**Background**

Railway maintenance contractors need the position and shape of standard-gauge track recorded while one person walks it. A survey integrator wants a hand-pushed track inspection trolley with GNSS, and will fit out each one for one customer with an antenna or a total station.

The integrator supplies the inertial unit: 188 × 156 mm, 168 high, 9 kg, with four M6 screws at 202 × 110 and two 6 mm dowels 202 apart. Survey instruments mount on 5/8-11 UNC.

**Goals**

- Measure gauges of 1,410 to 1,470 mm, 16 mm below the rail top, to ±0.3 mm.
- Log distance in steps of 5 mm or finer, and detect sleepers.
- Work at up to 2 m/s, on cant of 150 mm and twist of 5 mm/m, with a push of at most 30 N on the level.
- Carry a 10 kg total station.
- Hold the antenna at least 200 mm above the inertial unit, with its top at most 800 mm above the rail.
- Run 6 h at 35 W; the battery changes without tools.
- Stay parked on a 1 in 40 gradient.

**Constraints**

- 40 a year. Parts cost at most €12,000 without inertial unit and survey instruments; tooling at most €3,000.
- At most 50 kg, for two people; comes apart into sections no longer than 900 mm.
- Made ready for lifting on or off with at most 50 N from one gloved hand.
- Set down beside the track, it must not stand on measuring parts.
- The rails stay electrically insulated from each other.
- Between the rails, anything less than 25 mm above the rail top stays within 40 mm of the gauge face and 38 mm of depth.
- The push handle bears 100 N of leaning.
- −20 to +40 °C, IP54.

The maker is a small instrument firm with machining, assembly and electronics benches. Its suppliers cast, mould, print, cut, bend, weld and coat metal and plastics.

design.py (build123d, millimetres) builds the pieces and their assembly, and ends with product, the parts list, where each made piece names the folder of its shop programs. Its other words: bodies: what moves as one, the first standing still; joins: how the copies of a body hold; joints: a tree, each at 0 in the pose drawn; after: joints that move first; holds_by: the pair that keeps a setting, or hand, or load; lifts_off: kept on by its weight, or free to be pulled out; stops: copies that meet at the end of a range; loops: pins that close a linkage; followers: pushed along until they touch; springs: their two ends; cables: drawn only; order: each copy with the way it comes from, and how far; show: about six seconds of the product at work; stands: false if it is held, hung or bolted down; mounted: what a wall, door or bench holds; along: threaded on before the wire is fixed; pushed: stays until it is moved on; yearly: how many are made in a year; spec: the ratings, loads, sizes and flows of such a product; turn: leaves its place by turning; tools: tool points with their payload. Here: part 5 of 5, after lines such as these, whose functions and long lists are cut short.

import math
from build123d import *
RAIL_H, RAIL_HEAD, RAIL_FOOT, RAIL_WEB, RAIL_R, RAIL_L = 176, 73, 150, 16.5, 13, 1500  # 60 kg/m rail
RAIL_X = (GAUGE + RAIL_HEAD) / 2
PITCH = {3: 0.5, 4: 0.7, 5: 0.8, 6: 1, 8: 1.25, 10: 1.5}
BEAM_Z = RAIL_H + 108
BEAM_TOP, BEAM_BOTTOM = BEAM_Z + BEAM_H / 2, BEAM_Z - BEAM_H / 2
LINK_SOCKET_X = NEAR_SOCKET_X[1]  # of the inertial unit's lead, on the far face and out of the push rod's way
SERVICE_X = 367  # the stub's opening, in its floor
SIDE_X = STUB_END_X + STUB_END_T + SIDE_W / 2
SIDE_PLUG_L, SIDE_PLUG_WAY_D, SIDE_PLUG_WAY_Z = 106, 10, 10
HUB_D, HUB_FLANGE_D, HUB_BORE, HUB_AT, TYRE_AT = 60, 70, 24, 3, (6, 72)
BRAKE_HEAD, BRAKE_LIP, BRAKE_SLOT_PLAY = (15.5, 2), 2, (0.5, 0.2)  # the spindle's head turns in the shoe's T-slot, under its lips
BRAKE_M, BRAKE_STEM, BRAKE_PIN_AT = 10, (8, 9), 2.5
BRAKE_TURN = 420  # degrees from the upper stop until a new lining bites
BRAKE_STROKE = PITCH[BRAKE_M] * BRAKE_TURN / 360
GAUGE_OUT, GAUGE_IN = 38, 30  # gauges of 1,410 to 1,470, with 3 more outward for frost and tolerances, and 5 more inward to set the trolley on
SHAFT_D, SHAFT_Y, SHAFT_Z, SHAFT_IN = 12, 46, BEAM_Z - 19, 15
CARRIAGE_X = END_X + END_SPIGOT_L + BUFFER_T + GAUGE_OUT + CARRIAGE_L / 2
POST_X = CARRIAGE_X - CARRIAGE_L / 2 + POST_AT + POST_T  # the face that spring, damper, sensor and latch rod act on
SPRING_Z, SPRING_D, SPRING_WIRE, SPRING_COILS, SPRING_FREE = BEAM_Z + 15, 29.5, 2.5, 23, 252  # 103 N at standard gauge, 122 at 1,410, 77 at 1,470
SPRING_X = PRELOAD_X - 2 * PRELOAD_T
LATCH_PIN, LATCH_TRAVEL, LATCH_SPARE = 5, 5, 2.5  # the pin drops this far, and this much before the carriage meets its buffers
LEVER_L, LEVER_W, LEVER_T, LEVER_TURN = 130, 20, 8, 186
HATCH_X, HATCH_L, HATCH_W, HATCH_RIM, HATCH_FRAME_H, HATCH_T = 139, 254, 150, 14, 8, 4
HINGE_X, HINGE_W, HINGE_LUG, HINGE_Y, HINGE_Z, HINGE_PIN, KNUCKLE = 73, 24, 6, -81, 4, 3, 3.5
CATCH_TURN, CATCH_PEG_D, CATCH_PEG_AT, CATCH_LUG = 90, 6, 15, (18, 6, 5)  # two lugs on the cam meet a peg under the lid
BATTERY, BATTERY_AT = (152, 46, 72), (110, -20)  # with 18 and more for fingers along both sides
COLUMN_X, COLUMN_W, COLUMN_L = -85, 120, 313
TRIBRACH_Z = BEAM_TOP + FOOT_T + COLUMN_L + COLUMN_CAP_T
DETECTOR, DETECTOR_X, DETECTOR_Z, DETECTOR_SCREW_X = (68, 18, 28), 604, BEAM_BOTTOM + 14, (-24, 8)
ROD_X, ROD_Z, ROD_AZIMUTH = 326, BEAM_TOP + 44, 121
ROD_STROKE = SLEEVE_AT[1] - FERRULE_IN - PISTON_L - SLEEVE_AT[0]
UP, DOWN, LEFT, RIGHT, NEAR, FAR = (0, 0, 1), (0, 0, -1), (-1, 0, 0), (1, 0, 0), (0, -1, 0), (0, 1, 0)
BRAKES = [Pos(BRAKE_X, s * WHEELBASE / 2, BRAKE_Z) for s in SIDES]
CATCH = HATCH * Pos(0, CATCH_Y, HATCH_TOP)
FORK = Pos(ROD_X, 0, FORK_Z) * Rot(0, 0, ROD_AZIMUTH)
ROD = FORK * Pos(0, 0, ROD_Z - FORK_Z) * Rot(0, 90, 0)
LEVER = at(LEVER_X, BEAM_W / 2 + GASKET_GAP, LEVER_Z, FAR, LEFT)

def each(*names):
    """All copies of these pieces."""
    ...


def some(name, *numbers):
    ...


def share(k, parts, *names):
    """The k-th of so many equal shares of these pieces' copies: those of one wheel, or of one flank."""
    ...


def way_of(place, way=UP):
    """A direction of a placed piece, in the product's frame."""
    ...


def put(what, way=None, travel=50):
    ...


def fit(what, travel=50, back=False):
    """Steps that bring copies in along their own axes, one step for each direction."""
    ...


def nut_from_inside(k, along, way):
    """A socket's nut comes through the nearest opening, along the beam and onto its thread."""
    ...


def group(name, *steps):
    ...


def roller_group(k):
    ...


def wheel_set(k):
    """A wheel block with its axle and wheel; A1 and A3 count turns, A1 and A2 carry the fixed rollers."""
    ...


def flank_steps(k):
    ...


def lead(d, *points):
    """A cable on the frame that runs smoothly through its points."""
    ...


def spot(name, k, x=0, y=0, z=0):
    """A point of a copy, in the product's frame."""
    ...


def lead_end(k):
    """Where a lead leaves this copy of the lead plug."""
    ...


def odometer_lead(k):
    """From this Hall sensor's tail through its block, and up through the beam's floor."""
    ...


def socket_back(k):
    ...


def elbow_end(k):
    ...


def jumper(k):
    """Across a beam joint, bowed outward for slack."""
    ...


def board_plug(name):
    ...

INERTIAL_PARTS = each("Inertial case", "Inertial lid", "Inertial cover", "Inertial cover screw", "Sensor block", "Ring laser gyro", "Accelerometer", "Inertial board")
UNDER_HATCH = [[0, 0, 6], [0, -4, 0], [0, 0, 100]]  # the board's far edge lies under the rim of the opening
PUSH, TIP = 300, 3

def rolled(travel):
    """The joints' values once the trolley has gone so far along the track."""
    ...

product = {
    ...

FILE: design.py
    "joints": [
        {"name": "travel", "type": "turn-slide", "on": "track", "moves": "frame", "at": [RAIL_X + RAIL_HEAD / 2 - RAIL_R, 0, RAIL_H], "axis": [0, 1, 0], "range": {"slide": [-350, 350], "turn": [0, TIP]}, "lifts_off": True},
        {"name": "gauge", "type": "slide", "on": "frame", "moves": "carriage", "at": [CARRIAGE_X, 0, SHAFT_Z], "axis": [-1, 0, 0], "range": [-GAUGE_IN, GAUGE_OUT], "after": {"travel.turn": TIP}},
        *[{"name": f"wheel A{k}", "type": "hinge", "on": "frame", "moves": f"wheel A{k}", "at": list(spot("Tyre", k, z=(TYRE_AT[1] - TYRE_AT[0]) / 2)), "axis": [-1, 0, 0]} for k in (1, 2, 3)],
        *[{"name": f"roller A{k}", "type": "hinge", "on": "frame" if k < 3 else "carriage", "moves": f"roller A{k}", "at": list(spot("Guide roller", k)), "axis": [0, 0, 1]} for k in (1, 2, 3)],
        {"name": "lever", "type": "hinge", "on": "frame", "moves": "lever", "at": list(LEVER.position), "axis": [0, -1, 0], "range": [0, LEVER_TURN], "holds_by": "hand"},
        {"name": "crank roller", "type": "hinge", "on": "lever", "moves": "crank roller", "at": list(spot("Crank roller", 1)), "axis": [0, -1, 0]},
        {"name": "latch", "type": "slide", "on": "frame", "moves": "plunger", "at": list(spot("Latch plunger", 1)), "axis": [0, 0, 1], "range": [-LATCH_TRAVEL, 0], "after": {"gauge": -GAUGE_IN}, "holds_by": ["Latch plunger-1", "Latch plunger body-1"]},
        *[{"name": f"brake A{k}", "type": "screw", "on": "frame", "moves": f"brake A{k}", "at": list(BRAKES[k - 1].position), "axis": [0, 0, 1], "pitch": PITCH[BRAKE_M], "range": [-BRAKE_TURN, 0]} for k in (1, 2)],
        *[{"name": f"brake shoe A{k}", "type": "slide", "on": "frame", "moves": f"brake shoe A{k}", "at": list(BRAKES[k - 1].position), "axis": [0, 0, 1], "range": [-BRAKE_STROKE, 0]} for k in (1, 2)],
        {"name": "hatch", "type": "hinge", "on": "frame", "moves": "hatch", "at": [HATCH_X, HINGE_Y, BEAM_TOP + HINGE_Z], "axis": [1, 0, 0], "range": [0, 93], "after": {"catch": CATCH_TURN}},
        {"name": "catch", "type": "hinge", "on": "hatch", "moves": "catch", "at": list(CATCH.position), "axis": [0, 0, 1], "range": [0, CATCH_TURN], "holds_by": ["Catch wave washer-1", "Hatch lid-1"]},
        {"name": "rod swivel", "type": "hinge", "on": "frame", "moves": "fork", "at": list(FORK.position), "axis": [0, 0, 1], "after": {"rod pitch": 70}, "holds_by": "hand"},
        {"name": "rod pitch", "type": "hinge", "on": "fork", "moves": "lower rod", "at": list(ROD.position), "axis": way_of(ROD, NEAR), "range": [0, 180], "holds_by": "hand"},
        {"name": "rod length", "type": "slide", "on": "lower rod", "moves": "upper rod", "at": list(spot("Rod collar", 1)), "axis": way_of(ROD), "range": [0, ROD_STROKE], "holds_by": ["Rod collar-1", "Lower rod tube-1"]},
    ],
    "loops": [{"between": [f"brake shoe A{k}", f"brake A{k}"], "type": "slot", "at": list(spot("Brake spindle", k, z=BRAKE_LIP / 2)), "axis": [0, 0, 1], "along": [1, 0, 0]} for k in (1, 2)],
    "stops": [
        {"joint": "gauge", "at": GAUGE_OUT, "between": ["Gauge carriage-1", "Buffer-1"]},
        {"joint": "gauge", "at": -GAUGE_IN, "between": ["Gauge carriage-1", "Buffer-3"]},
        *[{"joint": "lever", "at": angle, "between": ["Retract lever-1", "Lever cover-1"]} for angle in (0, LEVER_TURN)],
        *[{"joint": f"brake A{k}", "at": 0, "between": [f"Brake shoe-{k}", f"Brake bracket-{k}"]} for k in (1, 2)],
        *[{"joint": f"brake A{k}", "at": -BRAKE_TURN, "between": [f"Brake pad-{k}", f"Tyre-{k}"]} for k in (1, 2)],
        {"joint": "hatch", "at": 0, "between": ["Hatch lid-1", "Hatch seal-1"]},
        {"joint": "hatch", "at": 93, "between": ["Hatch lid-1", "Middle tube-1"]},
        *[{"joint": "catch", "at": angle, "between": ["Catch cam-1", "Hatch lid-1"]} for angle in (0, CATCH_TURN)],
        *[{"joint": "rod pitch", "at": angle, "between": ["Rod eye-1", "Rod fork-1"]} for angle in (0, 180)],
        {"joint": "rod length", "at": 0, "between": ["Rod piston-1", "Rod ferrule-1"]},
        {"joint": "rod length", "at": ROD_STROKE, "between": ["Rod piston-1", "Rod collar-1"]},
    ],
    # The crank only pushes the slide in; as the lever goes back, the spring follows it until the roller meets the rail
    "followers": [{"joint": "gauge", "between": ["Gauge carriage-1", "Crank roller outer ring-1"], "pushed": True}],
    "springs": [{"copy": "Gauge spring-1", "from": ["frame", [SPRING_X, 0, SPRING_Z]], "to": ["carriage", [POST_X, 0, SPRING_Z]]}],
    # Supply rails. No axis is driven, so there is no stop circuit; the handbrakes stop the trolley.
    #   25.2 V (21 to 29.4), 1.4 A: battery (its own protection and thermistor) > 3 A fuse > main switch > board > near jumper > junction block > link socket > inertial unit, 28 W
    #   29.4 V, 2 A: the pack's charger > charge socket > 3 A fuse > charge transistor > blocking diode > the battery's fuse > battery; the socket's pins are dead without the charger.
    #     A comparator that the charger feeds reads the pack's thermistor, and lets that transistor conduct only from 3 to 43 C, with the main switch on or off
    #   25.2 V, 60 mA: board > near jumper > sleeper detector, whose 0-10 V output goes to the converter
    #   5 V, 0.5 A: the board's step-down module > both jumpers > Hall sensors of A1 and A3, to the microcontroller's two quadrature timers
    #   3.3 V, 0.1 A: the board's regulator > microcontroller, flash, RS-232, the status lamp in the main switch; far jumper > gauge sensor and thermometer, to the 16-bit converter
    #   5 V, 45 mA: the inertial unit's receiver > coaxial cable > antenna amplifier; time pulse and serial data return by the near jumper
    "cables": [
        # The antenna's lead, the inertial unit's lead and the two jumpers across the beam joints
        lead(4, spot("Coax plug", 1, z=22), spot("Coax plug", 1, z=34), (-119, -15, 770), (-129, -50, 720), (-131, -70, 678), (-113, -72, 626), (-69, -72, 581), (-24, -70, 559), (20, -60, 555), (51, -40, 574), (57, -15, 615),
             (43, 15, 665), (4, 48, 692), (-58, 82, 706), (-128, 72, 714), (-164, 30, 702), (-172, -20, 676), (-156, -64, 645), (-102, -67, 624), (-42, -68, 618), (-3, -45, 624), (15, 0, 646), (-4, 48, 678),
             (-58, 82, 698), (-126, 70, 704), (-158, 28, 694), (-166, -20, 670), (-153, -66, 638), (-102, -78, 620), (-42, -74, 617), (-14, -38, 634), (-3, 0, 656), (-14, 48, 684),
             (-60, 82, 690), (-124, 68, 696), (-154, 26, 686), (-162, -22, 662), (-150, -70, 632), (-100, -84, 619), (6, -76, 616), (107, -70, 610), (176, -60, 565), (244, -46, 514), (338, -30, 494),
             (390, 16, 476), (416, 80, 456), (440, 128, 443), (472, 150, 438), (505, 146, 434), spot("Coax plug", 2, z=42), spot("Coax plug", 2, z=22)),
        lead(7, *elbow_end(5), (348, 118, 385), (351, 119, 414), (372, 124, 441), (418, 142, 446), (463, 164, 444), spot("Straight plug", 1, z=62), spot("Straight plug", 1, z=42)),
        jumper(1), jumper(2),
        # The harness inside the beams. Side frame: the odometer's lead, the detector's, and the tails of both sockets
        lead(3, *odometer_lead(1), (SIDE_X, -334, 268), (SIDE_X, -328, 286), (SIDE_X, -314, BEAM_Z + SIDE_PLUG_WAY_Z), (SIDE_X, -294, BEAM_Z + SIDE_PLUG_WAY_Z), (SIDE_X - 4, -250, BEAM_Z + 4), (SIDE_X - 4, -150, BEAM_Z),
             (SIDE_X + 5, -30, BEAM_Z), (SIDE_X + 1, -8, BEAM_Z), (SIDE_X - 14, 0, BEAM_Z), (SIDE_X - 40, 0, BEAM_Z), (470, 7, 276), (400, 7, 267), (SERVICE_X + 10, 7, 268), *lead_end(7)[::-1]),
        lead(4, spot("Sleeper detector", 1, sum(DETECTOR_SCREW_X) / 2), spot("Sleeper detector", 1, sum(DETECTOR_SCREW_X) / 2, 0, -14), (570, -56, 266), (480, -32, 272), (404, -9, 266), (SERVICE_X + 12, -7, 266), *lead_end(6)[::-1]),
        *[lead(5, *lead_end(k), (362, s * 35, 266), (355, s * 52, 274), (351, s * 61, 290), *socket_back(socket)) for k, s, socket in ((5, -1, 2), (8, 1, 5))],
        # Single-wheel section: the odometer's lead, which crosses inside the end plate and runs beside the carriage; thermometer, gauge sensor, and the tail of its socket
        lead(3, *odometer_lead(2), (-677, 0, 272), (-679, -6, 286), (-681, -22, 292), (-682, -56, 288), (-678, -72, 285), (-662, -78, 283), (-596, -78, 280), (-456, -74, 280), (-380, -62, 272), (-320, -25, 259), *lead_end(1)[::-1]),
        lead(2, spot("Thermometer", 1, 12, 0, 3), spot("Thermometer", 1, 18, 0, 3), (-313, 28, 250), (-310, 3, 251), (-302, -7, 255), *lead_end(2)[::-1]),
        lead(4, spot("Gauge sensor", 1, z=100), spot("Gauge sensor", 1, z=108), (-324, 30, 282), (-310, 10, 262), *lead_end(3)[::-1]),
        lead(5, *lead_end(4), (-306, 28, 268), (-300, 42, 288), (-270, 48, 296), (-240, 54, 298), *socket_back(3)),
        # Middle section
        lead(6, spot("Socket", 1, z=-14), spot("Socket", 1, z=-18), (196, -62, 298), (218, -36, 298), (214, 0, 298), (194, 14, 296), *board_plug("side")),
        lead(5, *socket_back(4)[::-1], (-40, 56, 297), (60, 40, 300), (156, 52, 296), *board_plug("gauge")),
        lead(4, spot("Charge socket", 1, z=-14), spot("Charge socket", 1, z=-22), (92, 48, 310), (68, 24, 304), *board_plug("charge")),
        lead(5, spot("Battery", 1, -BATTERY[0] / 2, 0, 54), spot("Battery", 1, -BATTERY[0] / 2 - 8, 0, 54), (10, -4, 304), (28, 9, 313), (78, 11, 309), *board_plug("battery")),
        lead(4, spot("Main switch", 1, z=-28), spot("Main switch", 1, z=-34), (64, 51, 306), (86, 54, 299), *board_plug("switch")),
    ],
    # Every lead is made up with its plugs, which pass the holes in the beams; it is plugged in through the hatch, the gauge lid or the service cover.
    # An odometer's lead gets its plug once it is through its block, and is drawn into the beam by a cord.
    "order": [
        put(each("Rail")),
        group(
            "trolley",
            put("Middle tube-1"), put("Seat bulkhead-1", LEFT, 100), put("Plain flange-1", LEFT), put("Plain flange-2", RIGHT), fit(each("Middle tube screw"), 20),
            put("Beam strip-1", NEAR), fit(some("Socket O-ring", 1, 4, 6), 15), fit(some("Socket", 1, 4) + each("Charge socket", "Main switch") + ["Pressure vent-1"]), nut_from_inside(1, 0, UP), nut_from_inside(4, 130, UP), nut_from_inside(6, 0, UP), fit(each("Charge cap"), 15),
            {"put": each("Board rail"), "path": UNDER_HATCH}, put(each("Board standoff"), UP, 100), {"put": each("Acquisition board"), "path": UNDER_HATCH}, put(each("Board screw"), UP, 100),
            put("Battery tray-1", UP, 100), put("Battery cushion-1", UP, 100), put("Battery-1", UP, 100), put("Hatch frame-1", UP), fit(each("Hatch frame screw")), put("Hatch seal-1", UP),
            group("lid", put("Hatch lid-1"), put("Battery pad-1", DOWN), put("Catch O-ring-1", UP), put("Catch knob-1", UP), put("Catch wave washer-1", DOWN), put("Catch cam-1", DOWN), put("Catch screw-1", DOWN)),
            {"put": ["@lid"], "path": [[0, -13, 0], [0, 0, 60]]}, fit(each("Hinge pin"), 40),
            group(
                "single-wheel section",
                put("Gauge tube-1"), put(each("Lid bar"), RIGHT, 280), put("Thermometer-1", UP, 100), put("Junction block-1", UP, 100), fit(["Socket O-ring-3"], 15), fit(["Socket-3", "Pressure vent-2"]), fit(["Socket nut-3"], 15),
                group("gauge slide", put("End plate-1"), put("End gasket-1", RIGHT), put(each("Guide shaft"), RIGHT), fit(some("Shaft screw", 1, 2)), put(some("Buffer", 1, 2), RIGHT, 240),
                      group("carriage", put("Gauge carriage-1"), fit(each("Ball bush")), put("Latch rod-1", RIGHT)), put("@carriage", RIGHT, 220),
                      group("support", put("Shaft support-1"), put(some("Buffer", 3, 4), LEFT), put("Latch bush-1", RIGHT), put("Spring guide-1", LEFT), put("Spring guide screw-1", RIGHT), put("Preload nut-1", LEFT, 180), put("Preload nut-2", LEFT, 180), put("Gauge spring-1", LEFT, 180),
                            put(each("Damper body", "Damper rod"), LEFT)),
                      put("@support", RIGHT, 450), fit(some("Shaft screw", 3, 4), 20), put(each("Gauge sensor", "Gauge probe"), RIGHT, 200)),
                put("@gauge slide", LEFT, 520), put("Tapped flange-1", RIGHT), fit(share(1, 2, "Joint dowel")), fit(each("Gauge tube screw"), 20),
                group("lever unit", put("Lever cover-1"), put("Lever bush-1", NEAR, 15), put("Lever O-ring-1", FAR, 20), put("Lever bush-2", FAR, 15),
                      group("crank", put("Lever crank-1"), put("Lever shaft-1", FAR, 20), fit(["Lever pin-1"], 25), put(each("Crank roller inner ring", "Crank roller outer ring"), NEAR, 10), fit(each("Crank roller screw"), 20)), put("@crank", NEAR),
                      group("lever arm", put("Retract lever-1"), put("Lever knob-1", FAR, 10), fit(each("Lever knob screw"), 20)), put("@lever arm", FAR, 20), fit(["Lever pin-2"], 25)),
                put("Port gasket-1", FAR), put("@lever unit", FAR), fit(share(1, 2, "Port cover screw"), 12),
                wheel_set(3), put("@wheel set A3", DOWN), fit(share(3, 3, "Block screw"), 35), fit(share(1, 2, "Lead plug"), 15),
                put(each("Skid"), DOWN, 20), fit(each("Skid screw"), 20), group("wiper", put("Wiper frame-1"), put("Wiper seal-1", UP, 20)), put("@wiper", DOWN, 20),
                group("slide plate", put("Roller yoke-1"), put("Roller spacer-4", DOWN, 10), roller_group(3), put("@roller A3", DOWN, 16), put("Sprung roller pin-1", DOWN, 25), fit(each("Sprung roller screw"), 20),
                      put(share(3, 3, "Rubber foot stud", "Rubber foot"), DOWN, 25), put("Slide plate-1", UP), fit(each("Yoke screw"))),
                put("@slide plate", DOWN, 100), fit(each("Keel screw")),
                put("Carrying handle-1", LEFT), fit(each("End handle screw with thread lock"), 20),
                put("Gauge lid seal-1", UP), put(each("Lid shim"), UP), put("Gauge lid-1", UP), fit(each("Gauge lid screw", "Lid knob") + ["Test port screw-1"]), put(each("Latch plunger body", "Latch plunger O-ring", "Latch plunger"), UP)),
            put("@single-wheel section", LEFT), fit(share(1, 2, "Joint screw"), 35),
            group(
                "side frame",
                put("Stub tube-1"), put("Seat bulkhead-2", LEFT, 190), put("Brace bulkhead-1", LEFT, 120), put("Stub flange-1", LEFT), fit(share(2, 2, "Joint dowel")), put("Stub end plate-1", RIGHT),
                fit(each("Stub tube screw"), 20), fit(some("Socket O-ring", 2, 5), 15), fit(some("Socket", 2, 5)), *[nut_from_inside(k, SERVICE_X - LINK_SOCKET_X, DOWN) for k in (2, 5)], put("Junction block-2", DOWN, 100),
                put("Detector O-ring-1", NEAR), put("Sleeper detector-1", NEAR), fit(each("Detector screw") + ["Test port screw-2"]), flank_steps(1), flank_steps(2),
                group("side beam", put("Side beam-1"), fit(each("Rivet nut"), 20)),
                put("@side beam", RIGHT), fit(each("Side beam screw with thread lock")), fit(each("Blind grommet")), put("Side plug-1", NEAR, 120), put("Side plug-2", FAR, 120),
                fit(each("Corner cover")), fit(each("Cover screw")), put(each("Datum block"), UP), fit(each("Datum screw")),
                *[[wheel_set(k), put(f"@wheel set A{k}", DOWN), *fit(share(k, 3, "Block screw"), 35)] for k in (1, 2)],
                fit(share(2, 2, "Lead plug"), 15), put("Port gasket-2", DOWN), put("Service cover-1", DOWN), fit(share(2, 2, "Port cover screw"), 12),
                *[[group(f"brake A{k}", put(f"Brake bracket-{k}"), group(f"shoe A{k}", put(f"Brake shoe-{k}"), put(f"Brake pad-{k}", DOWN, 10), put(f"Brake spindle-{k}", RIGHT, 30)), put(f"@shoe A{k}", DOWN)),
                   put(f"@brake A{k}", UP, 80), *fit(share(k, 2, "Brake bracket screw"), 33), put(f"Brake knob-{k}", UP), *fit(share(k, 2, "Brake knob pin"))] for k in (1, 2)],
                put(some("Carrying handle", 2, 3), RIGHT), fit(each("Side handle screw with thread lock"), 20)),
            put("@side frame", RIGHT), fit(share(2, 2, "Joint screw"), 35), fit(each("Elbow plug")),
            group("inertial seat", put("Inertial base plate-1"), put(each("Base plate dowel"), DOWN), put(each("Inertial unit dowel"), UP)), put("@inertial seat", UP), fit(each("Base plate screw", "Centre mark screw")),
            put(INERTIAL_PARTS, UP), fit(each("Inertial unit screw")),
            group("column", put("Column foot-1"), put(each("Column dowel"), DOWN), put("Column tube-1", UP), put("Column strip-1", NEAR),
                  group("pedestal", put("Column cap-1"), put(each("Tribrach base", "Tribrach foot screw", "Tribrach head", "Tribrach adapter"), UP), put("Tribrach bolt-1", DOWN)),
                  put("@pedestal", UP), fit(each("Column screw with thread lock"), 20)),
            put("@column", UP), fit(each("Wing screw")), put("Antenna pole-1", UP), put(each("Antenna mount", "Antenna base", "Antenna element", "Radome"), UP),
            put("Rod foot-1", UP), fit(each("Rod foot screw", "Rod foot heel screw")), put("Swivel washer-1", UP),
            group("swivel", put("Rod fork-1"), put("Swivel bush-1", DOWN, 20)), put("@swivel", UP), put("Swivel end washer-1", UP), put("Swivel screw-1", UP),
            group("push rod", put("Lower rod tube-1"), put("Rod piston-1", way_of(ROD), 60), fit(each("Piston pin")), put("Rod sleeve-1", way_of(ROD), 240), put("Rod collar-1", way_of(ROD, DOWN), 320),
                  fit(each("Clamp lever")), fit(each("Clamp nut")), put("Rod eye-1", way_of(ROD, DOWN)), fit(each("Eye pin")), put("Rod ferrule-1", way_of(ROD)), put("Upper rod tube-1", way_of(ROD)), fit(each("Ferrule pin")),
                  put("Rod grip-1", way_of(ROD)), fit(each("Grip pin"))),
            put("@push rod", UP), fit(each("Rod pin"), 40), fit(each("Rod pin washer"), 15), fit(each("Rod pin nut"), 15), fit(each("Straight plug", "Coax plug"), 20)),
        put("@trolley", UP, 100),
    ],
    "show": [
        {"move": {"rod pitch": 40}, "seconds": 0.5},
        {"move": {"rod swivel": 90 - ROD_AZIMUTH, "rod length": ROD_STROKE}, "seconds": 0.6},
        {"move": rolled(-PUSH), "seconds": 1.2},
        {"move": rolled(PUSH), "seconds": 2},
        {"move": {f"brake A{k}": -BRAKE_TURN for k in (1, 2)}, "seconds": 0.5},
        {"move": {"lever": LEVER_TURN}, "seconds": 1},
        {"move": {"latch": -LATCH_TRAVEL}, "seconds": 0.3},
        {"move": {"travel.turn": TIP}, "seconds": 0.6},
    ],
    "tools": [{"on": "Column cap-1", "at": [COLUMN_X, 0, TRIBRACH_Z], "payload_kg": 10}],  # a total station in place of the antenna
    "stands": False,
    "mounted": each("Rail"),  # only the rails are fast, to their sleepers; the trolley stands on its three wheels
    "spec": {
        "grams": 35000,
        "volts": 25.2, "watts": 35, "run_hours": 6, "ip": 54,
        "work": [{"drive": "lever", "by": "hand", "out": "gauge", "travel": 29, "newtons": 126}],
        "loads": [{"on": "Column cap-1", "newtons": 100, "way": [0, 0, -1]}, {"on": "Rod grip-1", "newtons": 30, "way": way_of(ROD, DOWN)}, {"on": "Rod grip-1", "newtons": 100, "way": [0, 0, -1]}],
    },
}
product["bodies"]["frame"] = [copy for copy in each(*product["pieces"]) if not any(copy in body for body in product["bodies"].values())]
